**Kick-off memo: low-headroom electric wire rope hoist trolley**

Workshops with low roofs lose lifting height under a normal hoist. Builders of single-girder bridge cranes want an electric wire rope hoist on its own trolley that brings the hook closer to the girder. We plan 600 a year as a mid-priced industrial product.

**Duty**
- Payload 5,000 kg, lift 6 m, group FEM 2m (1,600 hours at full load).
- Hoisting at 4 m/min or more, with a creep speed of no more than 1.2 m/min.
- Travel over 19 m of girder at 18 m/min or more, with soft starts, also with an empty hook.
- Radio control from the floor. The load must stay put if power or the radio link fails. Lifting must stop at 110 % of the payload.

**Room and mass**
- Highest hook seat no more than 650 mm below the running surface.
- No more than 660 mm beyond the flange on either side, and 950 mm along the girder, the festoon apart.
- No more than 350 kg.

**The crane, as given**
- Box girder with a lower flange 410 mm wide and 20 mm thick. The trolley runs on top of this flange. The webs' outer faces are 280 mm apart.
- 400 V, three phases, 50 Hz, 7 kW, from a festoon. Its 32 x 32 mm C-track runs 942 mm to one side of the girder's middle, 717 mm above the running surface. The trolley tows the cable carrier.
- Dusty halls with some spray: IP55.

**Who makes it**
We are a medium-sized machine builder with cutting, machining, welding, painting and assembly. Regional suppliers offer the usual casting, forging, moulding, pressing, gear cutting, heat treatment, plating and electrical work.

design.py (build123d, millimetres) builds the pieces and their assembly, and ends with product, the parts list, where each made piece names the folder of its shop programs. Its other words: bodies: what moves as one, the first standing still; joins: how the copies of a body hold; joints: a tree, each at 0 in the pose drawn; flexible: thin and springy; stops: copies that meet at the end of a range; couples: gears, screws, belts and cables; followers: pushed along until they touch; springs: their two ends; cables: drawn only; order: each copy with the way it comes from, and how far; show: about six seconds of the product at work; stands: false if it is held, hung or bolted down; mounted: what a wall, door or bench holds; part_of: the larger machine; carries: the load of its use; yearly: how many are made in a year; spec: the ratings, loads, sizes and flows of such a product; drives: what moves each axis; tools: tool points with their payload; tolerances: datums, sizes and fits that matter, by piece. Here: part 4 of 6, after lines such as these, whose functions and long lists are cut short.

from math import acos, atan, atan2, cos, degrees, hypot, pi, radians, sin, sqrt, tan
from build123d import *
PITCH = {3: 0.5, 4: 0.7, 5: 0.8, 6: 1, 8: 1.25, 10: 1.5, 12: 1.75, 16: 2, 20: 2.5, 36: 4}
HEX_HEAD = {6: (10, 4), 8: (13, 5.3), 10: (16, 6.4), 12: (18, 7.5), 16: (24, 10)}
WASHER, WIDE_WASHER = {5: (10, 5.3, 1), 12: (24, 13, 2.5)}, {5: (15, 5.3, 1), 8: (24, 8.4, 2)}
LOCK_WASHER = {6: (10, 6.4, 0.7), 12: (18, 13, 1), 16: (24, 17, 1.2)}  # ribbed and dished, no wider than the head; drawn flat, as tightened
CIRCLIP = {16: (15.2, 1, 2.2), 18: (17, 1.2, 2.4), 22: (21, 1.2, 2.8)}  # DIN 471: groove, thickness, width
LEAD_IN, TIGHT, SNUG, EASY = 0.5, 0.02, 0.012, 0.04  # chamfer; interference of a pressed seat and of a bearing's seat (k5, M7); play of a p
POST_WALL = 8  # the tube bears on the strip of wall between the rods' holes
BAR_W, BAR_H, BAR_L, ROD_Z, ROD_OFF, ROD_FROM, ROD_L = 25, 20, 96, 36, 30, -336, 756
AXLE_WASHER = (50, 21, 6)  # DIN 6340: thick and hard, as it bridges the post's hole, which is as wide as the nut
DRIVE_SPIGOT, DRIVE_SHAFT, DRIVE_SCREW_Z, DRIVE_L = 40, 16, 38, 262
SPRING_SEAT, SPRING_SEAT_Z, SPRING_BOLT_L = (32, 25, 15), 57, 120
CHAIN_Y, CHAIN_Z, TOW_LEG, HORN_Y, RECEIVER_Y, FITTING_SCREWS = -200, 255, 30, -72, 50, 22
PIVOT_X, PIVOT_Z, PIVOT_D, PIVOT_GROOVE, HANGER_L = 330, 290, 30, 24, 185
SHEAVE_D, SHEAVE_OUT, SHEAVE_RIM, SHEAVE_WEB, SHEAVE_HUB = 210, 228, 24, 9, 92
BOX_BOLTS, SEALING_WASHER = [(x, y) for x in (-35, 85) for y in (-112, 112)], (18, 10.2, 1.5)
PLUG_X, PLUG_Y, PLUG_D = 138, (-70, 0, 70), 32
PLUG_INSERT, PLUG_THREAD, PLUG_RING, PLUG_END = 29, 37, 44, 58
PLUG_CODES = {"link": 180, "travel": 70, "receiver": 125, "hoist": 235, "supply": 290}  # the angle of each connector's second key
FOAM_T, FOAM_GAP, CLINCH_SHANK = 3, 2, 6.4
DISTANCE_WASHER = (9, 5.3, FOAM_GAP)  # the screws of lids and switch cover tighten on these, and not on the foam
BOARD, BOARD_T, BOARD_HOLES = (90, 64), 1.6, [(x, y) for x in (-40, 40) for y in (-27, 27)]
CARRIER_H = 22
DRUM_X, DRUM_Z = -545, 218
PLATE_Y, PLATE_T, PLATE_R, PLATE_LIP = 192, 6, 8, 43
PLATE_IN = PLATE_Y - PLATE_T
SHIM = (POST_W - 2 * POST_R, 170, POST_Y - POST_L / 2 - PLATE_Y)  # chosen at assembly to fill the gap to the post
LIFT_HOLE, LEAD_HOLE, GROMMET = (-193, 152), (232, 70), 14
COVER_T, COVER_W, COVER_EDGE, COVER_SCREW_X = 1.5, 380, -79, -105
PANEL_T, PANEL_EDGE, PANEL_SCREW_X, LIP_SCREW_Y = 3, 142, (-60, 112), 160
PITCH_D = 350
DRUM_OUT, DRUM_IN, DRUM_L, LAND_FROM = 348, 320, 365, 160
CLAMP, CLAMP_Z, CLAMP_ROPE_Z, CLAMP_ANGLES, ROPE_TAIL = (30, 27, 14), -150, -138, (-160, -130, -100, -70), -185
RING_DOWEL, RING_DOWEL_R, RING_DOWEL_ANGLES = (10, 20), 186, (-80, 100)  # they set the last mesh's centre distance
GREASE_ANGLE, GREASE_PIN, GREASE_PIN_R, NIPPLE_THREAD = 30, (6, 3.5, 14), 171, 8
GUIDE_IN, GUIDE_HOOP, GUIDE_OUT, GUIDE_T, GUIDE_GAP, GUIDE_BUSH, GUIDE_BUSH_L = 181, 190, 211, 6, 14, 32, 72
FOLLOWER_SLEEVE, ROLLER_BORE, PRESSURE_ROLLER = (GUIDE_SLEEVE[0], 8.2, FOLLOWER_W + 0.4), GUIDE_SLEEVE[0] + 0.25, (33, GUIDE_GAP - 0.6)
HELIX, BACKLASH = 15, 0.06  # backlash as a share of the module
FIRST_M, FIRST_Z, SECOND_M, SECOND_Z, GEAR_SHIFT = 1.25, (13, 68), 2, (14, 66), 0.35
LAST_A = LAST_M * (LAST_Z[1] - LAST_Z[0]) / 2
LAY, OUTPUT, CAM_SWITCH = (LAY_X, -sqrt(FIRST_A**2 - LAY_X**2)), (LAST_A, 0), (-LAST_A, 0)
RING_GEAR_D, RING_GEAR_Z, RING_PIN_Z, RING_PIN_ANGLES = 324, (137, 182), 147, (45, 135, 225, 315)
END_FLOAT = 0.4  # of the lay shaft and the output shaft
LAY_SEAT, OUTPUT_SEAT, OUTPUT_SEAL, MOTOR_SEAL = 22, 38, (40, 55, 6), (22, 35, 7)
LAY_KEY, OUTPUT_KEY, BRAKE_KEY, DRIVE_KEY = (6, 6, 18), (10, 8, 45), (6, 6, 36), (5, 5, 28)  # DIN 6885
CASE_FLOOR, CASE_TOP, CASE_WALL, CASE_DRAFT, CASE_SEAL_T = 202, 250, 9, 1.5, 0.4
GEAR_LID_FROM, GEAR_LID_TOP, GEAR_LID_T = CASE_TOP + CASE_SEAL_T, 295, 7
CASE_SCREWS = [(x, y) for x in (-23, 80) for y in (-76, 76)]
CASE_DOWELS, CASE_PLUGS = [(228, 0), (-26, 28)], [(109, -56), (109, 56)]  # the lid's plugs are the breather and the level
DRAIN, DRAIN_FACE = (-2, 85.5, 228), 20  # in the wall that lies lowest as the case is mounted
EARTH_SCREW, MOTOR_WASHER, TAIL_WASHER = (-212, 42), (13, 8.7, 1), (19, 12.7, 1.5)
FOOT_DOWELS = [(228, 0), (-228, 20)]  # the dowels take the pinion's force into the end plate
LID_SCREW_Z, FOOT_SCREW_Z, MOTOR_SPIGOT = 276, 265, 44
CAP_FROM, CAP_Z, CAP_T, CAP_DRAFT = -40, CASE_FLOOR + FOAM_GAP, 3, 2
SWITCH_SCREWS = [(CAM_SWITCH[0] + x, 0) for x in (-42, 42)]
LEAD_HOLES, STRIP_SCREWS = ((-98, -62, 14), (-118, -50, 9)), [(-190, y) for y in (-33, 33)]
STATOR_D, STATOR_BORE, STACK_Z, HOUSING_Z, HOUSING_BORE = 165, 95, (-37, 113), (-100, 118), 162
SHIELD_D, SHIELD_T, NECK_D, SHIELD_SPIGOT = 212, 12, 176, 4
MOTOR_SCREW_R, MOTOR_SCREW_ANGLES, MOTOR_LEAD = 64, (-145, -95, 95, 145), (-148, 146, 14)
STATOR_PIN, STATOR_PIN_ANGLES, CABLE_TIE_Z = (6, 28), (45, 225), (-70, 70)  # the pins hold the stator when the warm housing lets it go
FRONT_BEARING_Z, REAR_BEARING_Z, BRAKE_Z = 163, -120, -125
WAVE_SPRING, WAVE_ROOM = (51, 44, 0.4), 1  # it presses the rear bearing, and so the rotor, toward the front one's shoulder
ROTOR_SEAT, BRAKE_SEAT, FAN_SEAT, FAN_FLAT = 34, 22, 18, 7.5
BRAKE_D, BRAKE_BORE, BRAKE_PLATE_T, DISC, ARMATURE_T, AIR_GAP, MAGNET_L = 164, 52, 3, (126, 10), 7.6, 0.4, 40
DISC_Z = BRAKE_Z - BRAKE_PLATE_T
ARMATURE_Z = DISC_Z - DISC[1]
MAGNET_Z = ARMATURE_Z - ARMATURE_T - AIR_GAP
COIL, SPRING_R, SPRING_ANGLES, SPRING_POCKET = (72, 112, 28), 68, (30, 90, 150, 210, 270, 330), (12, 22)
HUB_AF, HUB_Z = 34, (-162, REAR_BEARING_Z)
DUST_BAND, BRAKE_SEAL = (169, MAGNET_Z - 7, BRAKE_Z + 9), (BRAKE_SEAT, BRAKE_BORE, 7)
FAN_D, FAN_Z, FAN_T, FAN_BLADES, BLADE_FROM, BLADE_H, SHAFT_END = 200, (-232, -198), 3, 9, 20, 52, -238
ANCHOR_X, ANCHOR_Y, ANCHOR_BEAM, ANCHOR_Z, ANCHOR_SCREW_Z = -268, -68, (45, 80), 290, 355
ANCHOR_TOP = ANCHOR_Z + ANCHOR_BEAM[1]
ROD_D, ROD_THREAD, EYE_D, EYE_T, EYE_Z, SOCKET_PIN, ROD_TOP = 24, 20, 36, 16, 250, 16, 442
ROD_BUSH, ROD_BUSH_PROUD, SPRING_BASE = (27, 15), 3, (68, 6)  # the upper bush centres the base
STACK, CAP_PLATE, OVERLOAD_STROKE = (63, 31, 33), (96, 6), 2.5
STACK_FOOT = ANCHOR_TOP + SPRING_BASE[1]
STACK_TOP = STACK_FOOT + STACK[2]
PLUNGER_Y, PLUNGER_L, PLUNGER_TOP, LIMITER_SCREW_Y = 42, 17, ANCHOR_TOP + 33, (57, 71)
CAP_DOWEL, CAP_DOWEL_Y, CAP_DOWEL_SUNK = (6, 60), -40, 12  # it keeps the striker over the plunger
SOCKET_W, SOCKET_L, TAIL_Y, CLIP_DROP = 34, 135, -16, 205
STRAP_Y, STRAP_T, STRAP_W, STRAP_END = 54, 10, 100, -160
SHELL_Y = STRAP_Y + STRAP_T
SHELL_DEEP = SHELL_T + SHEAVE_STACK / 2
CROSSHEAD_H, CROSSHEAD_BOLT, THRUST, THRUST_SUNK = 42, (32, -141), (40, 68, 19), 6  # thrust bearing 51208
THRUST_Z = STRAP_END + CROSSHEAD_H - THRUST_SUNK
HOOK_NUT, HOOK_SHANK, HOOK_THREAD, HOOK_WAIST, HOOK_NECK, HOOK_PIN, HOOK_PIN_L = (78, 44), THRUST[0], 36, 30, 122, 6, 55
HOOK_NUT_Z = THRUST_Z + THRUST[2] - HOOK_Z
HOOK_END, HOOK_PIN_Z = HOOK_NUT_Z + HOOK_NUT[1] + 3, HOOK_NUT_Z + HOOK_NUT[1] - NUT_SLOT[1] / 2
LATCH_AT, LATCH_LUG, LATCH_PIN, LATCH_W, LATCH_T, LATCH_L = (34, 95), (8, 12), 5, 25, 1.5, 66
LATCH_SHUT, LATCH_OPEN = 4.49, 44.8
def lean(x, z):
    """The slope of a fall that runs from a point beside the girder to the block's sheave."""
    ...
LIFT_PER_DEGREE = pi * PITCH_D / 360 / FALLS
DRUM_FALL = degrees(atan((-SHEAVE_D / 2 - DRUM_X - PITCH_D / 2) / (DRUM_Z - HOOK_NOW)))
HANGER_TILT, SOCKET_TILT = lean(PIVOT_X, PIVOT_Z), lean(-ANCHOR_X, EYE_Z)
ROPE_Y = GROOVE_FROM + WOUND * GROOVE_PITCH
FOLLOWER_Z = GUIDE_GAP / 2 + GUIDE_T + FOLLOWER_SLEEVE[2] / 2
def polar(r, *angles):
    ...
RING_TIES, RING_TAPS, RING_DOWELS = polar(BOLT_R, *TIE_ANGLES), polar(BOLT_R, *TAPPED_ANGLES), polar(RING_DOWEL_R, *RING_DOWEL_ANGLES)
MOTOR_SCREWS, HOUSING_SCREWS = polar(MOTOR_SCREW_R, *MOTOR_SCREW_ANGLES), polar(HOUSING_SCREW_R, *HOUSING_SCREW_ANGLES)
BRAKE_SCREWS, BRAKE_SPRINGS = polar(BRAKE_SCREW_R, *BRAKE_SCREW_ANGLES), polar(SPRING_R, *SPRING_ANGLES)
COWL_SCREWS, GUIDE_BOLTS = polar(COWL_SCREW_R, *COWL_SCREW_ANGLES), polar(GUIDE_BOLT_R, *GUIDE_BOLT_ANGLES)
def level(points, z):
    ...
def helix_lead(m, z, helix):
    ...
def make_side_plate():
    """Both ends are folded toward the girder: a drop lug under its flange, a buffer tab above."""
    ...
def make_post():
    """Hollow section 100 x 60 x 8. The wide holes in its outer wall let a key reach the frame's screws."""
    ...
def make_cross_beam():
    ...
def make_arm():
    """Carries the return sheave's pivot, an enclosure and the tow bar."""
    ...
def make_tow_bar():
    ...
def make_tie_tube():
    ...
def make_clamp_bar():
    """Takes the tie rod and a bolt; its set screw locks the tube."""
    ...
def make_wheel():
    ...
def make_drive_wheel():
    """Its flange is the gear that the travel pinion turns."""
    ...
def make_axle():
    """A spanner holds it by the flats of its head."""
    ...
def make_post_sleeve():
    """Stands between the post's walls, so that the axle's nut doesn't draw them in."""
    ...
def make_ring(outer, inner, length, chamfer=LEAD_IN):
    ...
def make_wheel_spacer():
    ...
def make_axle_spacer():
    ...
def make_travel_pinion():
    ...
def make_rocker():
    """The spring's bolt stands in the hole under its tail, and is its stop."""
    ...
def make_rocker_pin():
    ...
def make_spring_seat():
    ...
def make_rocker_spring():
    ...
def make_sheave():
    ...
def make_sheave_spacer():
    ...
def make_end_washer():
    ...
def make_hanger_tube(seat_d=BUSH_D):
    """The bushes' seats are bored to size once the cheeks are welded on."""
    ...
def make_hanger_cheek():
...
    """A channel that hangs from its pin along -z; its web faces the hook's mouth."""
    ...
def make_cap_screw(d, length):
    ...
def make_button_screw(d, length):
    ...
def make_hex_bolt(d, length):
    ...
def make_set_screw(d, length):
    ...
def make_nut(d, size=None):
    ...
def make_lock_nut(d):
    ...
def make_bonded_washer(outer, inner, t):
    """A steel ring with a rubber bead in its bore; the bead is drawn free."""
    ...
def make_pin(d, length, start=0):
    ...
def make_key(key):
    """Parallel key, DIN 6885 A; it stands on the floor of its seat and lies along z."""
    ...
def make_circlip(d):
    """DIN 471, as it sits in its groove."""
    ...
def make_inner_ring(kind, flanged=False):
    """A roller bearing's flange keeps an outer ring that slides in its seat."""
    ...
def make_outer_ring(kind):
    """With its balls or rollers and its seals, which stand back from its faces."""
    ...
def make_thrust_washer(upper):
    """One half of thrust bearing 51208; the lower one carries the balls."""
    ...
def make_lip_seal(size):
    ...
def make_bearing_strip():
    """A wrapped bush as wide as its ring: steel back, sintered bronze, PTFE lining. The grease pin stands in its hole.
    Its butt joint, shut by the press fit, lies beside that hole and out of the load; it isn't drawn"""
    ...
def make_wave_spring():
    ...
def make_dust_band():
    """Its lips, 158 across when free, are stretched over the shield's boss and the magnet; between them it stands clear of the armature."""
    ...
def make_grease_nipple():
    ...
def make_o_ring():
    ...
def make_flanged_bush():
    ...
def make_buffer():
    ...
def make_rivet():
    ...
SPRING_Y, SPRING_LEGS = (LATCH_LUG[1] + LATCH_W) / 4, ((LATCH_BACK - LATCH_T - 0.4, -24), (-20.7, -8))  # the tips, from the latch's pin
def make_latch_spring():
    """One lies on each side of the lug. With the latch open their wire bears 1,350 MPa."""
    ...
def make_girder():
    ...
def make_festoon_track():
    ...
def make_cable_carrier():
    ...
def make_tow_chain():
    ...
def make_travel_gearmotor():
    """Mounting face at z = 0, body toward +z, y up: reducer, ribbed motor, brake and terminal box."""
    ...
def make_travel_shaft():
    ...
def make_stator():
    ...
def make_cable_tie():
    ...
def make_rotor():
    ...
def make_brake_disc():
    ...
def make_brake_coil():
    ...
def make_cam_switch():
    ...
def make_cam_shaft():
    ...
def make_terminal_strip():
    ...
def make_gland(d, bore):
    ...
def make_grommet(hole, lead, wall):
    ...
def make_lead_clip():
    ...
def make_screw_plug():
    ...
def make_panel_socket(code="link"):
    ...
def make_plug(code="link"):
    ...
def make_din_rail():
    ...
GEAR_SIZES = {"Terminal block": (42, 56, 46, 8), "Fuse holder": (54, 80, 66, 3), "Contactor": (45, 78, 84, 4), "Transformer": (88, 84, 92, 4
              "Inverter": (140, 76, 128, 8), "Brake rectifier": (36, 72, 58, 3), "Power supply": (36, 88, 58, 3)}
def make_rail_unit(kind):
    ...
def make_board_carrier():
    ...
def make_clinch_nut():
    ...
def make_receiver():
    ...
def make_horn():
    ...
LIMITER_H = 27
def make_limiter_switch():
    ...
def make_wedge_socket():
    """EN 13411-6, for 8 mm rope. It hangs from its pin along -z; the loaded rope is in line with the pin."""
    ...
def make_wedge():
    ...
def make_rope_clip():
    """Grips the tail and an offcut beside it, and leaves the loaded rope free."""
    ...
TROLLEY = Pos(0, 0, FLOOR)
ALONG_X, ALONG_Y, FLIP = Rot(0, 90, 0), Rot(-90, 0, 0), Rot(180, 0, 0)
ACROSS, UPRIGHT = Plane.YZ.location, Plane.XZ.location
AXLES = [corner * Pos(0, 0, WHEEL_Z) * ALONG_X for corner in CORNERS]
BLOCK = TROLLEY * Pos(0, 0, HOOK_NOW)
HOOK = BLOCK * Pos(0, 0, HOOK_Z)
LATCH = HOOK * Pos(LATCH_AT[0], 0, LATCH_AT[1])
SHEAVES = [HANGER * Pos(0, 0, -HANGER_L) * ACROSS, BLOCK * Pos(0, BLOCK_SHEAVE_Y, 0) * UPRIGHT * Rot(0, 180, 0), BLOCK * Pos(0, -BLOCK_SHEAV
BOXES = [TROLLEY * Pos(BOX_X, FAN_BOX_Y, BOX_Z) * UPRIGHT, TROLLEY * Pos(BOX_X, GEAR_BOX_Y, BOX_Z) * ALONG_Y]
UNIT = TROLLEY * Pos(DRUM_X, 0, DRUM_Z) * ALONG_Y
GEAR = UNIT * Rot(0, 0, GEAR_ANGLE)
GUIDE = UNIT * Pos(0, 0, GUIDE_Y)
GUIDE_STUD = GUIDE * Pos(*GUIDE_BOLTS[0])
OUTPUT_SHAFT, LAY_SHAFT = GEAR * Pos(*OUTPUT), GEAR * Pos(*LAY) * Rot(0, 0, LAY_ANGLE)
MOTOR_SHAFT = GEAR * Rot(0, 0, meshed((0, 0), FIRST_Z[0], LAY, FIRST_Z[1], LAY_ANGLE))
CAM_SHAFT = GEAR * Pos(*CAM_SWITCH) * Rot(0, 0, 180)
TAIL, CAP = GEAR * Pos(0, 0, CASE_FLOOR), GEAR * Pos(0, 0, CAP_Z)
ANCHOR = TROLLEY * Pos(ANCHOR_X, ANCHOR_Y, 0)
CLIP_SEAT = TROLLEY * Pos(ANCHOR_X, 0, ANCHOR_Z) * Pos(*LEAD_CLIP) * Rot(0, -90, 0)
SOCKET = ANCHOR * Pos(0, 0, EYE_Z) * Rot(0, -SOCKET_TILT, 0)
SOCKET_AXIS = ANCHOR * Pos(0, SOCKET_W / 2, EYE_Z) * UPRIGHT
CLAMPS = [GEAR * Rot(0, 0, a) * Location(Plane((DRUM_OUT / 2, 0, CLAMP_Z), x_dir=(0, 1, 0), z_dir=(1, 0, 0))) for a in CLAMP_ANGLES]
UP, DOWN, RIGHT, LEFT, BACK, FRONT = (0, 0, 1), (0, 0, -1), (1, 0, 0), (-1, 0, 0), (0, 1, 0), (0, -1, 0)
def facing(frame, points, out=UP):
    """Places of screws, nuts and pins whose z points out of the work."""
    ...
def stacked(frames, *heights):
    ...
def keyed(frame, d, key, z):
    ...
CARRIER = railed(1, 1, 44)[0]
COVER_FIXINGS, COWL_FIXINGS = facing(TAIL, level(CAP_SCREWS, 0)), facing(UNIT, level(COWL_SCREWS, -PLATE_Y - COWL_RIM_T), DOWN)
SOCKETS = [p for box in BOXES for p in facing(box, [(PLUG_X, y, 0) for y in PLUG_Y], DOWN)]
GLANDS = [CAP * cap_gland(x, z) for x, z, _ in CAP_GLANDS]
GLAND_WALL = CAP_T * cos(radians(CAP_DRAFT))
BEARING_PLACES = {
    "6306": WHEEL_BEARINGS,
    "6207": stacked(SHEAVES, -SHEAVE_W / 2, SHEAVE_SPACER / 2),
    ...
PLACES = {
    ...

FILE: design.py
    "Frame screw": [p for s in (-1, 1) for p in facing(UNIT, level(POST_BOLTS, s * (PLATE_Y + SHIM[2] + POST_WALL)), (0, 0, s))],
    "Frame nut": [p for s in (-1, 1) for p in facing(UNIT, level(POST_BOLTS[:-1], s * PLATE_IN), (0, 0, -s))],
    "Drum cover": [UNIT], "Lower panel": [UNIT * Pos(0, DRUM_Z, 0) * ALONG_Y],
    "Cover screw": [p for x, y in LIP_SCREWS for p in facing(UNIT, [(x, y * (1 + (COVER_T if x < COVER_EDGE else PANEL_T) / DRUM_Z), s * LIP_SCREW_Y) for s in (-1, 1)], (0, y, 0))],
    "Cowl": [UNIT * Pos(0, 0, -PLATE_Y) * FLIP], "Cowl screw": stacked(COWL_FIXINGS, WIDE_WASHER[5][2]),
    "Drum": [GEAR], "Ring gear": [GEAR],
    "Ring gear pin": [p for at, way in radial(DRUM_OUT - 41, RING_PIN_Z, *RING_PIN_ANGLES) for p in facing(GEAR, [at], -Vector(way))],
    "Rope clamp": CLAMPS, "Rope clamp screw": stacked(CLAMPS, CLAMP[2] - 6),
    "Guide cheek": stacked([GUIDE], -GUIDE_GAP / 2 - GUIDE_T, GUIDE_GAP / 2), "Guide bush": facing(GUIDE, level(RING_TIES[:2], 0)),
    "Guide sleeve": facing(GUIDE, level(GUIDE_BOLTS, -GUIDE_GAP / 2)), "Pressure roller": stacked([GUIDE_STUD], -PRESSURE_ROLLER[1] / 2),
    "Guide follower": stacked([GUIDE_STUD], FOLLOWER_Z), "Follower sleeve": stacked([GUIDE_STUD], FOLLOWER_Z - FOLLOWER_SLEEVE[2] / 2),
    "Follower washer": stacked([GUIDE_STUD], FOLLOWER_Z + FOLLOWER_SLEEVE[2] / 2),
    "Follower screw": stacked([GUIDE_STUD], FOLLOWER_Z + FOLLOWER_SLEEVE[2] / 2 + WIDE_WASHER[8][2]), "Guide screw": facing(GUIDE, level(GUIDE_BOLTS[1:], GUIDE_GAP / 2 + GUIDE_T)),
    "Guide nut": facing(GUIDE, level(GUIDE_BOLTS, -GUIDE_GAP / 2 - GUIDE_T), DOWN),

    "Gear case": [GEAR], "Case seal": stacked([GEAR], CASE_TOP), "Gear lid": [GEAR],
    "Case dowel": facing(GEAR, level(CASE_DOWELS, CASE_TOP - 8)), "Case screw": facing(GEAR, level(CASE_SCREWS, LID_SCREW_Z)),
    "Breather": facing(GEAR, level(CASE_PLUGS[:1], GEAR_LID_TOP)), "Level plug": facing(GEAR, level(CASE_PLUGS[1:], GEAR_LID_TOP)), "Drain plug": facing(GEAR, [DRAIN], BACK),
    "Foot dowel": facing(GEAR, level(FOOT_DOWELS, PLATE_IN)),
    "Output shaft": [OUTPUT_SHAFT], "Second wheel": [OUTPUT_SHAFT], "Output key": keyed(OUTPUT_SHAFT, OUTPUT_SEAT, OUTPUT_KEY, OUTPUT_KEY_Z),

    "Output seal": stacked([OUTPUT_SHAFT], PLATE_Y + 0.3), "Lay shaft": [LAY_SHAFT], "First wheel": [LAY_SHAFT],
    "Key 6": keyed(LAY_SHAFT, LAY_SEAT, LAY_KEY, LAY_KEY_Z), "Brake key": keyed(MOTOR_SHAFT, BRAKE_SEAT, BRAKE_KEY, BRAKE_KEY_Z),
    "Cam switch": [TAIL * Pos(*CAM_SWITCH)], "Cam shaft": [CAM_SHAFT], "Switch pinion": [CAM_SHAFT],
    "Switch pin": facing(CAM_SHAFT, [(0, -SWITCH_HUB[0] / 2, SWITCH_PIN_Z)], BACK), "Terminal strip": [TAIL * Pos(STRIP_SCREWS[0][0], 0)],
    "Switch screw": facing(TAIL, level(SWITCH_SCREWS + STRIP_SCREWS, 5)) + stacked(COVER_FIXINGS, FOAM_GAP + CAP_T + WASHER[5][2]), "Cover washer": stacked(COVER_FIXINGS, FOAM_GAP + CAP_T),
    "Earth screw": [TAIL * Pos(*EARTH_SCREW, WASHER[5][2])], "Cover seal": [TAIL], "Brake lead grommet": facing(GEAR, [(*LEAD_HOLES[1][:2], PLATE_Y)]),
    "Motor lead grommet": facing(GEAR, [(*LEAD_HOLES[0][:2], PLATE_Y)]) + [p for at, way in radial(STATOR_D - 9, MOTOR_LEAD[1], MOTOR_LEAD[0]) for p in facing(GEAR, [at], -Vector(way))],
    "Switch cover": [CAP], "Gland M25": GLANDS[:1], "Gland M12": GLANDS[1:], "Lock nut M12": [GLANDS[1] * Pos(0, 0, -GLAND_WALL) * FLIP],

    "Motor housing": [GEAR], "Stator": [GEAR], "Drive shield": [GEAR], "Brake shield": [GEAR], "Motor shaft": [MOTOR_SHAFT], "Rotor": [MOTOR_SHAFT],
    "Motor seal": stacked([GEAR], SPIGOT_TOP - MOTOR_SEAL[2]), "Spigot seal": stacked([GEAR], sum(O_RING_Z) / 2),
    "Motor washer": facing(TAIL, level(MOTOR_SCREWS, 0)), "Motor screw": facing(TAIL, level(MOTOR_SCREWS, MOTOR_WASHER[2])),
    "Stator pin": [p for at, way in STATOR_PINS for p in facing(GEAR, [at], way)], "Cable tie": stacked([GEAR], *CABLE_TIE_Z),
    "Shield screw": facing(GEAR, level(HOUSING_SCREWS, HOUSING_Z[1] + SHIELD_T)) + facing(GEAR, level(HOUSING_SCREWS, HOUSING_Z[0] - SHIELD_T), DOWN),
    "Friction plate": stacked([GEAR], DISC_Z), "Brake hub": [MOTOR_SHAFT], "Brake disc": stacked([MOTOR_SHAFT], ARMATURE_Z),
    "Armature": stacked([GEAR], ARMATURE_Z - ARMATURE_T), "Brake sleeve": facing(GEAR, level(BRAKE_SCREWS, MAGNET_Z)),
    "Brake magnet": stacked([GEAR], MAGNET_Z), "Brake coil": stacked([GEAR], MAGNET_Z - COIL[2]),
    "Brake spring": facing(GEAR, level(BRAKE_SPRINGS, MAGNET_Z - SPRING_POCKET[1])), "Brake screw": facing(GEAR, level(BRAKE_SCREWS, MAGNET_Z - MAGNET_L), DOWN),
    "Wave spring": stacked([GEAR], REAR_BEARING_Z - WAVE_ROOM), "Dust band": [GEAR], "Brake seal": stacked([GEAR], MAGNET_Z - MAGNET_L),
    "Circlip 22": [MOTOR_SHAFT * Pos(0, 0, HUB_Z[0]) * FLIP], "Fan": stacked([MOTOR_SHAFT], FAN_Z[0]), "Circlip 18": [MOTOR_SHAFT * Pos(0, 0, FAN_Z[0]) * FLIP],

    "Anchor beam": [TROLLEY * Pos(ANCHOR_X, 0, ANCHOR_Z)],
    "Anchor screw": [p for s in (-1, 1) for p in facing(UNIT, [(*ANCHOR_SCREW, s * PLATE_Y)], (0, 0, s))],
    "Anchor rod": [ANCHOR], "Rod bush": stacked([ANCHOR], ANCHOR_Z, ANCHOR_TOP + ROD_BUSH_PROUD - ROD_BUSH[1]), "Spring base": stacked([ANCHOR], ANCHOR_TOP),
    "Disc spring stack": stacked([ANCHOR], STACK_FOOT), "Spring cap": stacked([ANCHOR], STACK_TOP), "Anchor nut": stacked([ANCHOR], STACK_TOP + CAP_PLATE[1]),
    "Cap dowel": [ANCHOR * Pos(0, CAP_DOWEL_Y, ANCHOR_TOP - CAP_DOWEL_SUNK)],
    "Striker": facing(ANCHOR, [(0, PLUNGER_Y, PLUNGER_TOP + HEX_HEAD[6][1])], DOWN), "Striker nut": [ANCHOR * Pos(0, PLUNGER_Y, STACK_TOP + CAP_PLATE[1])],
    "Overload switch": stacked([ANCHOR], ANCHOR_TOP), "Overload plunger": [ANCHOR * Pos(0, PLUNGER_Y, PLUNGER_TOP - PLUNGER_L)],
    "Overload screw": facing(ANCHOR, [(0, y, ANCHOR_TOP + LIMITER_H) for y in LIMITER_SCREW_Y]),
    "Lead clip": [CLIP_SEAT], "Clip screw": stacked([CLIP_SEAT], 1.6),
    "Socket pin": [SOCKET_AXIS], "Wedge socket": [SOCKET], "Wedge": [SOCKET], "Rope clip": stacked([SOCKET], -CLIP_DROP - 18),

    "Block axle": [BLOCK * ALONG_Y], "Strap": [BLOCK * Pos(0, y, 0) * UPRIGHT for y in (SHELL_Y, -STRAP_Y)], "Crosshead": stacked([BLOCK], STRAP_END),
    "Crosshead bolt": [p for s in (1, -1) for p in facing(BLOCK, [(k * CROSSHEAD_BOLT[0], s * SHELL_Y, CROSSHEAD_BOLT[1]) for k in (-1, 1)], (0, s, 0))],
    "Sheave shell": [sheave * Rot(0, turn, 0) * Pos(0, 0, -SHELL_DEEP) for sheave in SHEAVES[1:] for turn in (0, 180)],
    "Thrust seat washer": stacked([BLOCK], THRUST_Z), "Thrust shaft washer": stacked([BLOCK], THRUST_Z + THRUST[2] - 5),
    "Hook": [HOOK], "Hook nut": stacked([HOOK], HOOK_NUT_Z), "Hook pin": facing(HOOK, [(0, -HOOK_PIN_L / 2, HOOK_PIN_Z)], BACK),
    "Latch": [LATCH * Rot(0, LATCH_SHUT, 0)], "Latch rivet": facing(LATCH, [(0, LATCH_W / 2 + LATCH_T, 0)], BACK),
    "Latch spring": [LATCH * Pos(0, s * SPRING_Y, 0) * Rot(0, LATCH_SHUT, 0) for s in (1, -1)],
    **{f"{ring} ring {kind}": places for kind, places in BEARING_PLACES.items() for ring in ("Inner", "Outer")},
    "Outer ring NJ206": stacked(BEARING_PLACES["NJ206"], END_FLOAT),
}
# These screws grip less than their diameter, and stretch too little to stay tight: each stands on a locking washer.
LOCKED = {6: ("Chain screw", "Keeper screw", "Cover screw"), 12: ("End bolt", "Tie bolt", "Ring bolt", "Anchor screw"), 16: ("Crosshead bolt",)}
PLACES |= {f"Lock washer M{d}": [place for name in names for place in PLACES[name]] for d, names in LOCKED.items()}
PLACES |= {name: stacked(PLACES[name], LOCK_WASHER[d][2]) for d, names in LOCKED.items() for name in names}


def placed(name, piece):
    return [place * piece for place in PLACES[name]]


if __name__ == "__main__":
    assembly = Compound(children=[
        *placed("Girder", make_girder()),  # Girder
        *placed("Festoon track", make_festoon_track()),  # Festoon track
        *placed("Cable carrier", make_cable_carrier()),  # Cable carrier
        *placed("Tow chain", make_tow_chain()),  # Tow chain
        *placed("Chain screw", make_cap_screw(6, 12)),  # Chain screw
        *placed("Side plate", make_side_plate()),  # Side plate
        *placed("Post", make_post()),  # Post
        *placed("Cross beam", make_cross_beam()),  # Cross beam
        *placed("Arm", make_arm()),  # Arm
        *placed("Tow bar", make_tow_bar()),  # Tow bar
        *placed("Tie tube", make_tie_tube()),  # Tie tube
        *placed("Tie rod", make_pin(12, ROD_L, -ROD_L)),  # Tie rod
        *placed("Clamp bar", make_clamp_bar()),  # Clamp bar
        *placed("Tube set screw", make_set_screw(10, 20)),  # Tube set screw
        *placed("Clamp bolt", make_hex_bolt(12, 110)),  # Clamp bolt
        *placed("Gauge nut", make_nut(12)),  # Gauge nut
        *placed("Clamp nut", make_lock_nut(12)),  # Clamp nut
        *placed("Drive wheel", make_drive_wheel()),  # Drive wheel
        *placed("Wheel", make_wheel()),  # Wheel
        *placed("Axle", make_axle()),  # Axle
        *placed("Wheel spacer", make_wheel_spacer()),  # Wheel spacer
        *placed("Axle spacer", make_axle_spacer()),  # Axle spacer
        *placed("Post sleeve", make_post_sleeve()),  # Post sleeve
        *placed("Axle washer", make_ring(*AXLE_WASHER, 0)),  # Axle washer
        *placed("Axle nut", make_lock_nut(20)),  # Axle nut
        *placed("Buffer", make_buffer()),  # Buffer
        *placed("Buffer nut", make_lock_nut(10)),  # Buffer nut
        *placed("Travel gearmotor", make_travel_gearmotor()),  # Travel gearmotor
        *placed("Travel shaft", make_travel_shaft()),  # Travel shaft
        *placed("Travel pinion", make_travel_pinion()),  # Travel pinion
        *placed("Travel key", make_key(DRIVE_KEY)),  # Travel key
        *placed("Circlip 16", make_circlip(DRIVE_SHAFT)),  # Circlip 16
        *placed("Gearmotor screw", make_cap_screw(8, 20)),  # Gearmotor screw
        *placed("Rocker pin", make_rocker_pin()),  # Rocker pin
        *placed("Rocker", make_rocker()),  # Rocker
        *placed("Roller screw", make_cap_screw(12, 40)),  # Roller screw
        *placed("Spring seat", make_spring_seat()),  # Spring seat
        *placed("Spring bolt", make_hex_bolt(12, SPRING_BOLT_L)),  # Spring bolt
        *placed("Rocker spring", make_rocker_spring()),  # Rocker spring
        *placed("Rocker washer", make_ring(*WASHER[12], 0)),  # Rocker washer
        *placed("Spring nut", make_nut(12)),  # Spring nut
        *placed("Hanger tube", make_hanger_tube()),  # Hanger tube
        *placed("Hanger cheek", make_hanger_cheek()),  # Hanger cheek
        *placed("Sheave guard", make_sheave_guard()),  # Sheave guard
        *placed("Hanger bush", make_flanged_bush()),  # Hanger bush
        *placed("Pivot pin", make_pivot_pin()),  # Pivot pin
        *placed("Keeper", make_keeper()),  # Keeper
        *placed("Keeper screw", make_hex_bolt(6, 12)),  # Keeper screw
        *placed("Sheave", make_sheave()),  # Sheave
        *placed("Sheave spacer", make_sheave_spacer()),  # Sheave spacer
        *placed("Sheave pin", make_sheave_pin()),  # Sheave pin
        *placed("End washer", make_end_washer()),  # End washer
        *placed("End bolt", make_hex_bolt(12, 25)),  # End bolt
        *placed("Ballast", make_ballast()),  # Ballast
        *placed("Box spacer", make_box_spacer()),  # Box spacer
        *placed("Sealing washer", make_bonded_washer(*SEALING_WASHER)),  # Sealing washer
        *placed("Ballast bolt", make_hex_bolt(10, 130)),  # Ballast bolt
        *placed("Box bolt", make_hex_bolt(10, 25)),  # Box bolt
        *placed("Box nut", make_lock_nut(10)),  # Box nut
        *placed("Enclosure", make_enclosure()),  # Enclosure
        *placed("Enclosure rim", make_enclosure_rim()),  # Enclosure rim
        *placed("Lid seal", make_lid_seal()),  # Lid seal
        *placed("Lid", make_lid()),  # Lid
        *placed("Distance washer", make_ring(*DISTANCE_WASHER, 0)),  # Distance washer
        *placed("Wide washer", make_ring(*WIDE_WASHER[5], 0)),  # Wide washer
        *placed("Lid screw", make_button_screw(5, 12)),  # Lid screw
        *placed("Clinch nut", make_clinch_nut()),  # Clinch nut
        *placed("Rail", make_din_rail()),  # Rail
        *placed("Rail stud", make_pin(5, 10)),  # Rail stud
        *placed("Rail nut", make_nut(5)),  # Rail nut
        *placed("Earth stud", make_pin(5, 10)),  # Earth stud
        *placed("Earth nut", make_nut(5)),  # Earth nut
        *placed("Earth washer", make_ring(*WASHER[5], 0)),  # Earth washer
        *placed("Panel socket", make_panel_socket()),  # Panel socket
        *placed("Plug", make_plug()),  # Plug
        *placed("Travel socket", make_panel_socket("travel")),  # Travel socket
        *placed("Travel plug", make_plug("travel")),  # Travel plug
        *placed("Receiver socket", make_panel_socket("receiver")),  # Receiver socket
        *placed("Receiver plug", make_plug("receiver")),  # Receiver plug
        *placed("Hoist socket", make_panel_socket("hoist")),  # Hoist socket
        *placed("Hoist plug", make_plug("hoist")),  # Hoist plug
        *placed("Supply socket", make_panel_socket("supply")),  # Supply socket
        *placed("Supply plug", make_plug("supply")),  # Supply plug
        *placed("Lock nut M32", make_nut(PLUG_D, (36, 5))),  # Lock nut M32
        *placed("Lock nut M25", make_nut(25, (30, 5))),  # Lock nut M25
        *placed("Terminal block", make_rail_unit("Terminal block")),  # Terminal block
        *placed("Fuse holder", make_rail_unit("Fuse holder")),  # Fuse holder
        *placed("Contactor", make_rail_unit("Contactor")),  # Contactor
        *placed("Transformer", make_rail_unit("Transformer")),  # Transformer
        *placed("Inverter", make_rail_unit("Inverter")),  # Inverter
        *placed("Brake rectifier", make_rail_unit("Brake rectifier")),  # Brake rectifier
        *placed("Power supply", make_rail_unit("Power supply")),  # Power supply
        *placed("Board carrier", make_board_carrier()),  # Board carrier
        *placed("Monitor board", make_monitor_board()),  # Monitor board
        *placed("Board screw", make_cap_screw(3, 6)),  # Board screw
        *placed("Radio receiver", make_receiver()),  # Radio receiver
        *placed("Horn", make_horn()),  # Horn
        *placed("Fitting screw", make_button_screw(6, 16)),  # Fitting screw
        *placed("Fan end plate", make_fan_end_plate()),  # Fan end plate
        *placed("Gear end plate", make_gear_end_plate()),  # Gear end plate
        *placed("Grommet", make_grommet(GROMMET, 6, PLATE_T)),  # Grommet
        *placed("Bearing ring", make_bearing_ring()),  # Bearing ring
        *placed("Thrust ring", make_thrust_ring()),  # Thrust ring
        *placed("Bearing strip", make_bearing_strip()),  # Bearing strip
        *placed("Ring dowel", make_pin(*RING_DOWEL)),  # Ring dowel
        *placed("Grease pin", make_ring(*GREASE_PIN)),  # Grease pin
        *placed("Grease nipple", make_grease_nipple()),  # Grease nipple
        *placed("Shim", make_shim()),  # Shim
        *placed("Tie", make_tie()),  # Tie
        *placed("Tie bolt", make_hex_bolt(12, 25)),  # Tie bolt
        *placed("Ring bolt", make_hex_bolt(12, 30)),  # Ring bolt
        *placed("Nose tie screw", make_cap_screw(12, 100)),  # Nose tie screw
        *placed("Nose ring screw", make_cap_screw(12, 100)),  # Nose ring screw
        *placed("Tail washer", make_bonded_washer(*TAIL_WASHER)),  # Tail washer
        *placed("Tail tie bolt", make_hex_bolt(12, 35)),  # Tail tie bolt
        *placed("Tail ring bolt", make_hex_bolt(12, 40)),  # Tail ring bolt
        *placed("Frame screw", make_cap_screw(12, 35)),  # Frame screw
        *placed("Frame nut", make_lock_nut(12)),  # Frame nut
        *placed("Drum cover", make_drum_cover()),  # Drum cover
        *placed("Lower panel", make_lower_panel()),  # Lower panel
        *placed("Cover screw", make_button_screw(6, 10)),  # Cover screw
        *placed("Cowl", make_cowl()),  # Cowl
        *placed("Cowl screw", make_button_screw(5, 10)),  # Cowl screw
        *placed("Drum", make_drum()),  # Drum
        *placed("Ring gear", make_ring_gear()),  # Ring gear
        *placed("Ring gear pin", make_pin(10, 20)),  # Ring gear pin
        *placed("Rope clamp", make_rope_clamp()),  # Rope clamp
        *placed("Rope clamp screw", make_cap_screw(8, 20)),  # Rope clamp screw
        *placed("Guide cheek", make_guide_cheek()),  # Guide cheek
        *placed("Guide bush", make_guide_bush()),  # Guide bush
        *placed("Guide sleeve", make_guide_sleeve()),  # Guide sleeve
        *placed("Guide follower", make_guide_follower()),  # Guide follower
        *placed("Follower sleeve", make_follower_sleeve()),  # Follower sleeve
        *placed("Pressure roller", make_pressure_roller()),  # Pressure roller
        *placed("Follower washer", make_ring(*WIDE_WASHER[8], 0)),  # Follower washer
        *placed("Follower screw", make_cap_screw(8, 50)),  # Follower screw
        *placed("Guide screw", make_cap_screw(8, 40)),  # Guide screw
        *placed("Guide nut", make_lock_nut(8)),  # Guide nut
        *placed("Gear case", make_gear_case()),  # Gear case
        *placed("Case seal", make_case_seal()),  # Case seal
        *placed("Gear lid", make_gear_lid()),  # Gear lid
        *placed("Case dowel", make_pin(6, 16)),  # Case dowel
        *placed("Case screw", make_cap_screw(8, 40)),  # Case screw
        *placed("Breather", make_screw_plug()),  # Breather
        *placed("Level plug", make_screw_plug()),  # Level plug
        *placed("Drain plug", make_screw_plug()),  # Drain plug
        *placed("Foot dowel", make_pin(10, 16)),  # Foot dowel
        *placed("Output shaft", make_output_shaft()),  # Output shaft
        *placed("Second wheel", make_second_wheel()),  # Second wheel
        *placed("Output key", make_key(OUTPUT_KEY)),  # Output key
        *placed("Output seal", make_lip_seal(OUTPUT_SEAL)),  # Output seal
        *placed("Lay shaft", make_lay_shaft()),  # Lay shaft
        *placed("First wheel", make_first_wheel()),  # First wheel
        *placed("Key 6", make_key(LAY_KEY)),  # Key 6
        *placed("Brake key", make_key(BRAKE_KEY)),  # Brake key
        *placed("Cam switch", make_cam_switch()),  # Cam switch
        *placed("Cam shaft", make_cam_shaft()),  # Cam shaft
        *placed("Switch pinion", make_switch_pinion()),  # Switch pinion
        *placed("Switch pin", make_pin(4, SWITCH_HUB[0])),  # Switch pin
        *placed("Terminal strip", make_terminal_strip()),  # Terminal strip
        *placed("Switch screw", make_button_screw(5, 12)),  # Switch screw
        *placed("Cover washer", make_ring(*WASHER[5], 0)),  # Cover washer
        *placed("Earth screw", make_button_screw(5, 10)),  # Earth screw
        *placed("Cover seal", make_cover_seal()),  # Cover seal
        *placed("Brake lead grommet", make_grommet(LEAD_HOLES[1][2], 5, CASE_FLOOR - PLATE_Y)),  # Brake lead grommet
        *placed("Motor lead grommet", make_grommet(MOTOR_LEAD[2], 9, CASE_FLOOR - PLATE_Y)),  # Motor lead grommet
        *placed("Switch cover", make_switch_cover()),  # Switch cover
        *placed("Gland M25", make_gland(25, 18)),  # Gland M25
        *placed("Gland M12", make_gland(12, 6)),  # Gland M12
        *placed("Lock nut M12", make_nut(12, (15, 4))),  # Lock nut M12
        *placed("Motor housing", make_motor_housing()),  # Motor housing
        *placed("Stator", make_stator()),  # Stator
        *placed("Drive shield", make_drive_shield()),  # Drive shield
        *placed("Brake shield", make_brake_shield()),  # Brake shield
        *placed("Motor shaft", make_motor_shaft()),  # Motor shaft
        *placed("Rotor", make_rotor()),  # Rotor
        *placed("Motor seal", make_lip_seal(MOTOR_SEAL)),  # Motor seal
        *placed("Spigot seal", make_o_ring()),  # Spigot seal
        *placed("Motor washer", make_bonded_washer(*MOTOR_WASHER)),  # Motor washer
        *placed("Motor screw", make_cap_screw(8, 25)),  # Motor screw
        *placed("Stator pin", make_pin(*STATOR_PIN)),  # Stator pin
        *placed("Cable tie", make_cable_tie()),  # Cable tie
        *placed("Shield screw", make_cap_screw(8, 30)),  # Shield screw
        *placed("Friction plate", make_friction_plate()),  # Friction plate
        *placed("Brake hub", make_brake_hub()),  # Brake hub
        *placed("Brake disc", make_brake_disc()),  # Brake disc
        *placed("Armature", make_armature()),  # Armature
        *placed("Brake sleeve", make_brake_sleeve()),  # Brake sleeve
        *placed("Brake magnet", make_brake_magnet()),  # Brake magnet
        *placed("Brake coil", make_brake_coil()),  # Brake coil
        *placed("Brake spring", make_brake_spring()),  # Brake spring
        *placed("Brake screw", make_cap_screw(6, 75)),  # Brake screw
        *placed("Wave spring", make_wave_spring()),  # Wave spring
        *placed("Dust band", make_dust_band()),  # Dust band
        *placed("Brake seal", make_lip_seal(BRAKE_SEAL)),  # Brake seal
        *placed("Circlip 22", make_circlip(BRAKE_SEAT)),  # Circlip 22
        *placed("Fan", make_fan()),  # Fan
        *placed("Circlip 18", make_circlip(FAN_SEAT)),  # Circlip 18
        *placed("Anchor beam", make_anchor_beam()),  # Anchor beam
        *placed("Anchor screw", make_cap_screw(12, 25)),  # Anchor screw
        *placed("Anchor rod", make_anchor_rod()),  # Anchor rod
        *placed("Rod bush", make_ring(ROD_BUSH[0] + TIGHT, ROD_D + EASY, ROD_BUSH[1], 0.3)),  # Rod bush
        *placed("Spring base", make_spring_base()),  # Spring base
        *placed("Disc spring stack", make_ring(*STACK, 0)),  # Disc spring stack
        *placed("Spring cap", make_spring_cap()),  # Spring cap
        *placed("Anchor nut", make_lock_nut(20)),  # Anchor nut

        *placed("Cap dowel", make_pin(*CAP_DOWEL)),  # Cap dowel
        *placed("Striker", make_hex_bolt(6, 20)),  # Striker
        *placed("Striker nut", make_nut(6)),  # Striker nut
        *placed("Overload switch", make_limiter_switch()),  # Overload switch
        *placed("Overload plunger", make_pin(7, PLUNGER_L)),  # Overload plunger
        *placed("Overload screw", make_cap_screw(4, 35)),  # Overload screw
        *placed("Lead clip", make_lead_clip()),  # Lead clip
        *placed("Clip screw", make_button_screw(5, 10)),  # Clip screw
        *placed("Socket pin", make_socket_pin()),  # Socket pin
        *placed("Wedge socket", make_wedge_socket()),  # Wedge socket
        *placed("Wedge", make_wedge()),  # Wedge
        *placed("Rope clip", make_rope_clip()),  # Rope clip
        *placed("Block axle", make_block_axle()),  # Block axle
        *placed("Strap", make_strap()),  # Strap
        *placed("Crosshead", make_crosshead()),  # Crosshead
        *placed("Crosshead bolt", make_hex_bolt(16, 30)),  # Crosshead bolt
        *placed("Sheave shell", make_sheave_shell()),  # Sheave shell
        *placed("Thrust seat washer", make_thrust_washer(False)),  # Thrust seat washer
        *placed("Thrust shaft washer", make_thrust_washer(True)),  # Thrust shaft washer
        *placed("Hook", make_hook()),  # Hook
        *placed("Hook nut", make_hook_nut()),  # Hook nut
        *placed("Hook pin", make_pin(HOOK_PIN, HOOK_PIN_L)),  # Hook pin
        *placed("Latch", make_latch()),  # Latch
        *placed("Latch rivet", make_rivet()),  # Latch rivet
        *placed("Latch spring", make_latch_spring()),  # Latch spring
        *placed("Inner ring 6306", make_inner_ring("6306")),  # Inner ring 6306
        *placed("Outer ring 6306", make_outer_ring("6306")),  # Outer ring 6306
        *placed("Inner ring 6207", make_inner_ring("6207")),  # Inner ring 6207
        *placed("Outer ring 6207", make_outer_ring("6207")),  # Outer ring 6207
        *placed("Inner ring 6205", make_inner_ring("6205")),  # Inner ring 6205
        *placed("Outer ring 6205", make_outer_ring("6205")),  # Outer ring 6205
        *placed("Inner ring 6204", make_inner_ring("6204")),  # Inner ring 6204
        *placed("Outer ring 6204", make_outer_ring("6204")),  # Outer ring 6204
        *placed("Inner ring NJ204", make_inner_ring("NJ204", flanged=True)),  # Inner ring NJ204
        *placed("Outer ring NJ204", make_outer_ring("NJ204")),  # Outer ring NJ204
        *placed("Inner ring 6201", make_inner_ring("6201")),  # Inner ring 6201
        *placed("Outer ring 6201", make_outer_ring("6201")),  # Outer ring 6201
        *placed("Inner ring NJ208", make_inner_ring("NJ208")),  # Inner ring NJ208
        *placed("Outer ring NJ208", make_outer_ring("NJ208")),  # Outer ring NJ208
        *placed("Inner ring NJ206", make_inner_ring("NJ206")),  # Inner ring NJ206
        *placed("Outer ring NJ206", make_outer_ring("NJ206")),  # Outer ring NJ206
        *placed("Inner ring LR5201", make_inner_ring("LR5201")),  # Inner ring LR5201
        *placed("Outer ring LR5201", make_outer_ring("LR5201")),  # Outer ring LR5201
        *placed("Lock washer M6", make_ring(*LOCK_WASHER[6], 0)),  # Lock washer M6
        *placed("Lock washer M12", make_ring(*LOCK_WASHER[12], 0)),  # Lock washer M12
        *placed("Lock washer M16", make_ring(*LOCK_WASHER[16], 0)),  # Lock washer M16
    ])


# ---- The product
S235, S355, DC01, C45 = "mild steel S235", "structural steel S355", "steel DC01", "steel C45"
CRMO = "alloy steel 42CrMo4"  # bar and tube as sold: quenched and tempered, about 30 HRC
CASE_STEEL, FREE_STEEL = "case-hardening steel 16MnCr5", "free-cutting steel 11SMnPb30"
LAMINATIONS = "electrical steel M400-50A"  # insulated sheets, 0.5 thick
SPRING_STEEL, BEARING_STEEL, IRON = "spring steel", "bearing steel 100Cr6", "ductile iron"
A356, AL6063, POM, ABS, PP, PA6 = "aluminium A356", "aluminium 6063-T6", "acetal (POM)", "ABS V0", "PP", "PA6"
EPDM, NBR, FOAM, FR4 = "rubber EPDM", "rubber NBR", "foam", "FR4"
GASKET_PAPER = "card"  # impregnated, proof against oil and grease
DARK, GREY, GREEN, YELLOW, GIRDER_YELLOW = "#1d2329 paint", "#2d343b paint", "#17977a paint", "#e0b020 paint", "#d99a22 paint"
GREEN_PLASTIC, BLACK, WHITE, PALE = "#25b48e plastic", "#171c22 plastic", "white plastic", "light grey plastic"
ZINC, BRIGHT, RUBBER, EARTH = "zinc steel", "steel", "black rubber", "#8fb81c plastic"
MOTOR_TORQUE = 18.6
HOIST_MOTOR = f"frameless two-speed cage motor 400 V, 5.5 and 0.9 kW, 2830 and 450 rpm, {MOTOR_TORQUE} Nm, 60 % duty, class F, with thermostat"
GEARMOTOR = "gear motor 400 V, 0.37 kW, 2850 rpm, 15:1, IP55, with disc brake"
CAM_UNIT, LIMITER = "geared rotary limit switch, 150:1, 4 cams, 48 V 3 A", "plunger limit switch, 2 contacts, 48 V 3 A"
ROPE_END = "wedge socket EN 13411-6 for 8 mm rope"
HOIST_GRAMS, GIRDER_GRAMS, TRACK_GRAMS = 310000, 184500, 10000


def made(name, material, finish, *threads):
    return {"folder": name.lower().replace(" ", "_"), "material": material, "finish": finish} | ({"threads": list(threads)} if threads else {})


def standard(name):
    return {"bought": name}


def unit(name, finish, material, grams, *threads):
    return {"bought": name, "finish": finish, "material": material, "grams": grams} | ({"threads": list(threads)} if threads else {})


def circlip(d):
    return unit(f"retaining clip DIN 471 {d} x {CIRCLIP[d][1]}", "blackened steel", SPRING_STEEL, round(d * d / 330, 1)) | {"flexible": True}


def thread(male, d, start, end, pitch=None):
    return {"male": male, "d": d, "pitch": pitch or PITCH[d], "from": start, "to": end}


def connector(socket, plug, code, poles):
    words = f"second key at {PLUG_CODES[code]} degrees, {poles}"
    return {socket: unit(f"coded panel socket with gasket, IP65, {words}", ZINC, "zinc", 80, thread(True, PLUG_D, (0, 0, 0), (0, 0, -12), 1.5), thread(True, PLUG_THREAD, (0, 0, 18), (0, 0, 4), 1.5)),
            plug: unit(f"coded cable plug with screw ring, {words}", ZINC, "zinc", 130, thread(False, PLUG_THREAD, (0, 0, 5), (0, 0, 18), 1.5))}


FITTING_THREADS = [thread(False, 6, (s * FITTING_SCREWS, 0, 0), (s * FITTING_SCREWS, 0, 12)) for s in (-1, 1)]


def n(name, *numbers):
    """Copies of a piece by their numbers, or all of them."""
    return [f"{name}-{k}" for k in numbers or range(1, len(PLACES[name]) + 1)]


def every(*names):
    return [copy for name in names for copy in n(name)]


def rings(kind, *numbers):
    return n(f"Inner ring {kind}", *numbers) + n(f"Outer ring {kind}", *numbers)


def point(frame, *p):
    return [round(v, 3) for v in (frame * Pos(*p or (0, 0, 0))).position]


def way(frame, d=UP):
    return [round(v, 5) for v in ((frame * Pos(*d)).position - frame.position).normalized()]


def joint(name, kind, on, frame, axis=UP, z=0, **more):
    return {"name": name, "type": kind, "on": on, "moves": name, "at": point(frame, 0, 0, z), "axis": way(frame, axis), **more}


def joined(how, ones, others):
    """Pairs in turn, or each of the first to a single second."""
    return [[a, b, how] for a, b in zip(ones, others * len(ones) if len(others) == 1 else others)]


def put(copies, towards, travel):
    return {"put": copies, "from": list(towards), "travel": travel}


def fit(name, *numbers, travel=40, axis=UP):
    """Steps that bring copies in along their own axes; those that come the same way go in together."""
    ways = {}
    for copy in n(name, *numbers):
        ways.setdefault(tuple(way(PLACES[name][int(copy.rpartition("-")[2]) - 1], axis)), []).append(copy)
    return [put(copies, towards, travel) for towards, copies in ways.items()]


def washers(name, *numbers):
    """The locking washers under these screws: their piece's name, then their numbers."""
    d = next(d for d, names in LOCKED.items() if name in names)
    return f"Lock washer M{d}", *[every(*LOCKED[d]).index(copy) + 1 for copy in n(name, *numbers)]


def fit_locked(name, *numbers, travel=40):
    return fit(*washers(name, *numbers), travel=travel) + fit(name, *numbers, travel=travel)


def group(name, first, *steps):
    return {"group": name, "steps": [{"put": first}, *[s for step in steps for s in (step if isinstance(step, list) else [step])]]}


def run(body, frame, *points):
    """Points of a cable, each (x, y, z, direction); with no direction it flows on from point to point."""
    return [[body, point(frame, *p[:3]), way(frame, p[3]) if len(p) > 3 else None] for p in points]


def cable(d, *runs, finish=RUBBER):
    through = [p for part in runs for p in part]
    for k, p in enumerate(through):
        here, sides = Vector(p[1]), (through[max(k - 1, 0)], through[min(k + 1, len(through) - 1)])
        back, ahead = ((Vector(q[1]) - here).normalized() if q is not p else Vector() for q in sides)
        p[2] = p[2] or [round(v, 4) for v in (ahead - back).normalized()]
    return {"d": d, "finish": finish, "through": through}


def wrap(body, frame, r, z, *angles):
    """Rope round a sheave or the drum, through the angles in turn."""
    s = 1 if angles[-1] >= angles[0] else -1
    return run(body, frame, *[(*polar(r, a)[0], z(a) if callable(z) else z, (*polar(s, a + 90)[0], 0)) for a in angles])


def terminal(kind, copy, side, x=0, leaving=True):
    """A wire's end in the upper or lower row of terminals of rail-mounted gear."""
    _, h, deep, _ = GEAR_SIZES[kind]
    return run("trolley", PLACES[kind][copy - 1], (x, side * (h / 2 - 7), deep - 16, UP if leaving else DOWN))


def wire(a, over, b, d=4, finish="black plastic"):
    return cable(d, a, *over, b, finish=finish)


def above(box, *points):
    return [run("trolley", BOXES[box], *points)]


def inlet(k, leaving=True):
    return run("trolley", SOCKETS[k], (0, 0, -12, DOWN if leaving else UP))


def outlet(k, leaving=True):
    return run("trolley", SOCKETS[k], (0, 0, PLUG_END, UP if leaving else DOWN))


def on_board(x, y):
    return run("trolley", CARRIER, (x, y, CARRIER_H + BOARD_T, DOWN))


def hoisted(turn):
    """The drum wound in by an angle: the falls lean, and the rope runs over the sheaves at two, three and one times the hook's speed."""
    rise = turn * LIFT_PER_DEGREE
    return {"drum": -turn, "hanger": lean(PIVOT_X, PIVOT_Z - rise) - HANGER_TILT, "socket": lean(-ANCHOR_X, EYE_Z - rise) - SOCKET_TILT,
            **{f"sheave {k + 1}": times * rise * 360 / pi / SHEAVE_D for k, times in enumerate((-2, 3, 1))}}


def wheel_parts(k):
    return n("Drive wheel") if k == 1 else n("Wheel", k - 1)


def wheel_steps(k):
    out, pair = way(AXLES[k - 1]), (2 * k - 1, 2 * k)
    inward = [-v for v in out]
    return [group(f"wheel {k}", wheel_parts(k), put(rings("6306", pair[0]), inward, 40), put(n("Wheel spacer", k), out, 50), put(rings("6306", pair[1]), out, 45)),
            put(n("Post sleeve", k), DOWN, 280), put(n("Axle spacer", k), inward, 80), put([f"@wheel {k}"], inward, 90), put(n("Axle", k), inward, 170), put(n("Axle washer", k), out, 40), put(n("Axle nut", k), out, 40)]


def sheave_group(k):
    out = way(SHEAVES[k - 1])
    return group(f"sheave {k}", n("Sheave", k), put(rings("6207", 2 * k - 1), [-v for v in out], 25), put(n("Sheave spacer", 3 * k - 1), out, 30), put(rings("6207", 2 * k), out, 25))


def block_side(k):
    out = way(SHEAVES[k - 1])
    return [put(n("Strap", k - 1), out, 70), *fit_locked("Crosshead bolt", 2 * k - 3, 2 * k - 2), put(n("Sheave shell", 2 * k - 3), out, 90), put(n("Sheave spacer", 3 * k - 2), out, 60), sheave_group(k),
            put([f"@sheave {k}"], out, 60), put(n("Sheave spacer", 3 * k), out, 20), put(n("Sheave shell", 2 * k - 2), out, 40), put(n("End washer", k), out, 20), *fit_locked("End bolt", k)]


def box_group(k, sockets, *gear):
    four, three, out = range(4 * k - 3, 4 * k + 1), range(3 * k - 2, 3 * k + 1), way(BOXES[k - 1])
    return group(f"enclosure {k}", n("Enclosure", k), put(n("Enclosure rim", k), out, 20), fit("Clinch nut", *four, travel=10), fit("Rail stud", *four, travel=15, axis=DOWN), fit("Earth stud", k, travel=15, axis=DOWN),
                 put(n("Rail", 2 * k - 1, 2 * k), out, 140), fit("Rail nut", *four, travel=130), fit("Earth washer", k, travel=130), fit("Earth nut", k, travel=130),
                 put(n("Panel socket", k) + sockets, way(BOXES[k - 1], DOWN), 20), fit("Lock nut M32", *three, travel=130), put(list(gear), out, 140))


def side_fittings(k):
    ends = (2 * k - 1, 2 * k)
    return [*wheel_steps(ends[0]), *wheel_steps(ends[1]), put(n("Buffer nut", *ends), UP, 70), *fit("Buffer", *ends, travel=30)]


ROPE_R = PITCH_D / 2
FALL_POINT = wrap("guide", UNIT, ROPE_R, ROPE_Y, -DRUM_FALL)
BLOCK_PLANE = BLOCK * UPRIGHT
SHEAVE_ARC = range(0, 181, 30)
SUPPLY_WAY = [(925, -545, 580), (900, -475, 335), (884, -381, 128), (875, -285, 42), (846, -160, 58), (795, -75, 125), (735, -20, 205)]

BODIES = {
    "girder": every("Girder", "Festoon track"),
    "trolley": [],
    **{f"wheel {k}": wheel_parts(k) + n("Outer ring 6306", 2 * k - 1, 2 * k) for k in (1, 2, 3, 4)},
    "travel pinion": every("Travel shaft", "Travel pinion", "Travel key") + n("Circlip 16", 1),
    "rocker": every("Rocker", "Roller screw", "Inner ring LR5201") + n("Rocker washer", 1),
    "roller": n("Outer ring LR5201"),
    "drum": every("Drum", "Ring gear", "Ring gear pin", "Rope clamp", "Rope clamp screw"),
    "output shaft": every("Output shaft", "Second wheel", "Output key", "Inner ring NJ208", "Inner ring NJ206"),
    "lay shaft": every("Lay shaft", "First wheel", "Inner ring 6204", "Inner ring NJ204", "Key 6"),
    "rotor": every("Motor shaft", "Rotor", "Inner ring 6205", "Inner ring 6201", "Brake key", "Brake hub", "Brake disc", "Circlip 22", "Fan", "Circlip 18"),
    "brake": n("Armature"),
    "cam shaft": every("Cam shaft", "Switch pinion", "Switch pin"),
    "guide": every("Guide cheek", "Guide bush", "Guide sleeve", "Follower sleeve", "Follower washer", "Follower screw", "Guide screw", "Guide nut"),
    "follower": n("Guide follower"),
    "pressure roller": n("Pressure roller"),
    "hanger": every("Hanger tube", "Hanger cheek", "Sheave guard", "Hanger bush", "Sheave pin") + n("Sheave spacer", 1, 2, 3) + n("Inner ring 6207", 1, 2) + n("End washer", 1) + n("End bolt", 1)
    + n(*washers("End bolt", 1)),
    "overload": every("Anchor rod", "Spring cap", "Anchor nut", "Striker", "Striker nut"),
    "plunger": n("Overload plunger"),
    "socket": every("Wedge socket", "Wedge", "Rope clip", "Socket pin") + n("Circlip 16", 2),
    "block": every("Block axle", "Strap", "Crosshead", "Crosshead bolt", "Sheave shell", "Thrust seat washer") + n("Sheave spacer", *range(4, 10)) + n("Inner ring 6207", 3, 4, 5, 6)
    + n("End washer", 2, 3) + n("End bolt", 2, 3) + n(*washers("End bolt", 2, 3)) + n(*washers("Crosshead bolt")),
    **{f"sheave {k}": n("Sheave", k) + n("Outer ring 6207", 2 * k - 1, 2 * k) for k in (1, 2, 3)},
    "swivel": every("Hook", "Hook nut", "Hook pin", "Thrust shaft washer", "Latch rivet", "Latch spring"),
    "latch": n("Latch"),
}
BODIES["trolley"] = [copy for copy in every(*PLACES) if not any(copy in body for body in BODIES.values())]

IN, OUT = way(GEAR), way(GEAR, DOWN)
MOTOR_STEPS = group(
    "motor", n("Motor housing"), put(every("Stator", "Rotor"), IN, 190), fit("Stator pin", travel=35, axis=DOWN), put(n("Motor shaft"), IN, 400),
    put(rings("6205", 1), IN, 110), put(rings("6205", 2), OUT, 140),
    put(n("Drive shield"), IN, 160), fit("Motor lead grommet", 2, travel=15), put(n("Motor seal"), IN, 80),
    {"put": n("Spigot seal"), "in_place": "opened"}, fit("Brake key", travel=20, axis=RIGHT), put(n("Wave spring"), OUT, 120), put(n("Brake shield"), OUT, 150),
    fit("Shield screw", travel=75), put(n("Friction plate"), OUT, 120), put(n("Brake hub"), OUT, 125), put(n("Circlip 22"), OUT, 100), put(n("Brake disc"), OUT, 120), put(n("Brake sleeve"), OUT, 30),
    put(n("Armature"), OUT, 110), group("magnet", n("Brake magnet"), put(n("Brake coil"), IN, 35), put(n("Brake spring"), IN, 30)), put(["@magnet"], OUT, 100), fit("Brake screw", travel=80),
    put(n("Brake seal"), OUT, 60), put(n("Dust band"), OUT, 125),
    put(n("Fan"), OUT, 50), put(n("Circlip 18"), OUT, 60), {"put": n("Cable tie"), "in_place": "tied"})
GEARBOX_STEPS = group(
    "hoist drive", n("Gear case"), put(n("Foot dowel"), OUT, 20), fit("Motor lead grommet", 1, travel=15), fit("Brake lead grommet", travel=15),
    put(n("Output seal"), OUT, 15), put(rings("NJ208"), IN, 60), put(n("Output shaft"), OUT, 110),
    {"put": n("Output key"), "path": [[10 * v for v in way(GEAR, RIGHT)], [0, 80, 0]]},
    group("gears", n("Lay shaft"), fit("Key 6", travel=20, axis=RIGHT), put(n("First wheel"), OUT, 45), put(rings("6204"), OUT, 20), put(rings("NJ204"), IN, 20),
          put(n("Second wheel"), way(GEAR, (LAST_A - LAY[0], -LAY[1], 0)), 40)),
    put(["@gears"], IN, 100), put(n("Inner ring NJ206"), IN, 25), MOTOR_STEPS,
    put(["@motor"], OUT, 80) | {"lead": -helix_lead(FIRST_M, FIRST_Z[0], HELIX), "at": point(GEAR)}, fit("Motor washer", travel=60), fit("Motor screw", travel=80),
    put(rings("6201"), IN, 20), fit("Case dowel", travel=20), put(n("Case seal"), IN, 50),
    group("gear lid", n("Gear lid"), put(n("Outer ring NJ206"), OUT, 45)), put(["@gear lid"], IN, 50),
    fit("Case screw", travel=65), fit("Breather", travel=15), fit("Level plug", travel=15), fit("Drain plug", travel=15), fit("Earth washer", 3), fit("Earth screw"),
    put(every("Cam switch", "Cam shaft"), IN, 50), put(n("Terminal strip"), IN, 30), fit("Switch screw", 1, 2, 3, 4, travel=90),
    {"put": n("Switch pinion"), "path": [[0, -29, 0], [100 * v for v in way(GEAR, LEFT)]]}, fit("Switch pin", travel=30))
DRUM_UNIT_STEPS = group(
    "drum unit", n("Fan end plate"), group("ring 1", n("Bearing ring", 1), put(n("Bearing strip", 1), IN, 30), put(n("Ring dowel", 1, 2), OUT, 20)), put(["@ring 1"], IN, 60),
    fit_locked("Ring bolt", 1, 2, 3), put(n("Thrust ring", 1), IN, 50),
    fit("Grease pin", 1), fit("Grease nipple", 1, travel=15),
    group("drum", n("Drum"), put(n("Ring gear"), IN, 55), fit("Ring gear pin", travel=30), fit("Rope clamp", travel=20), fit("Rope clamp screw", travel=30)),
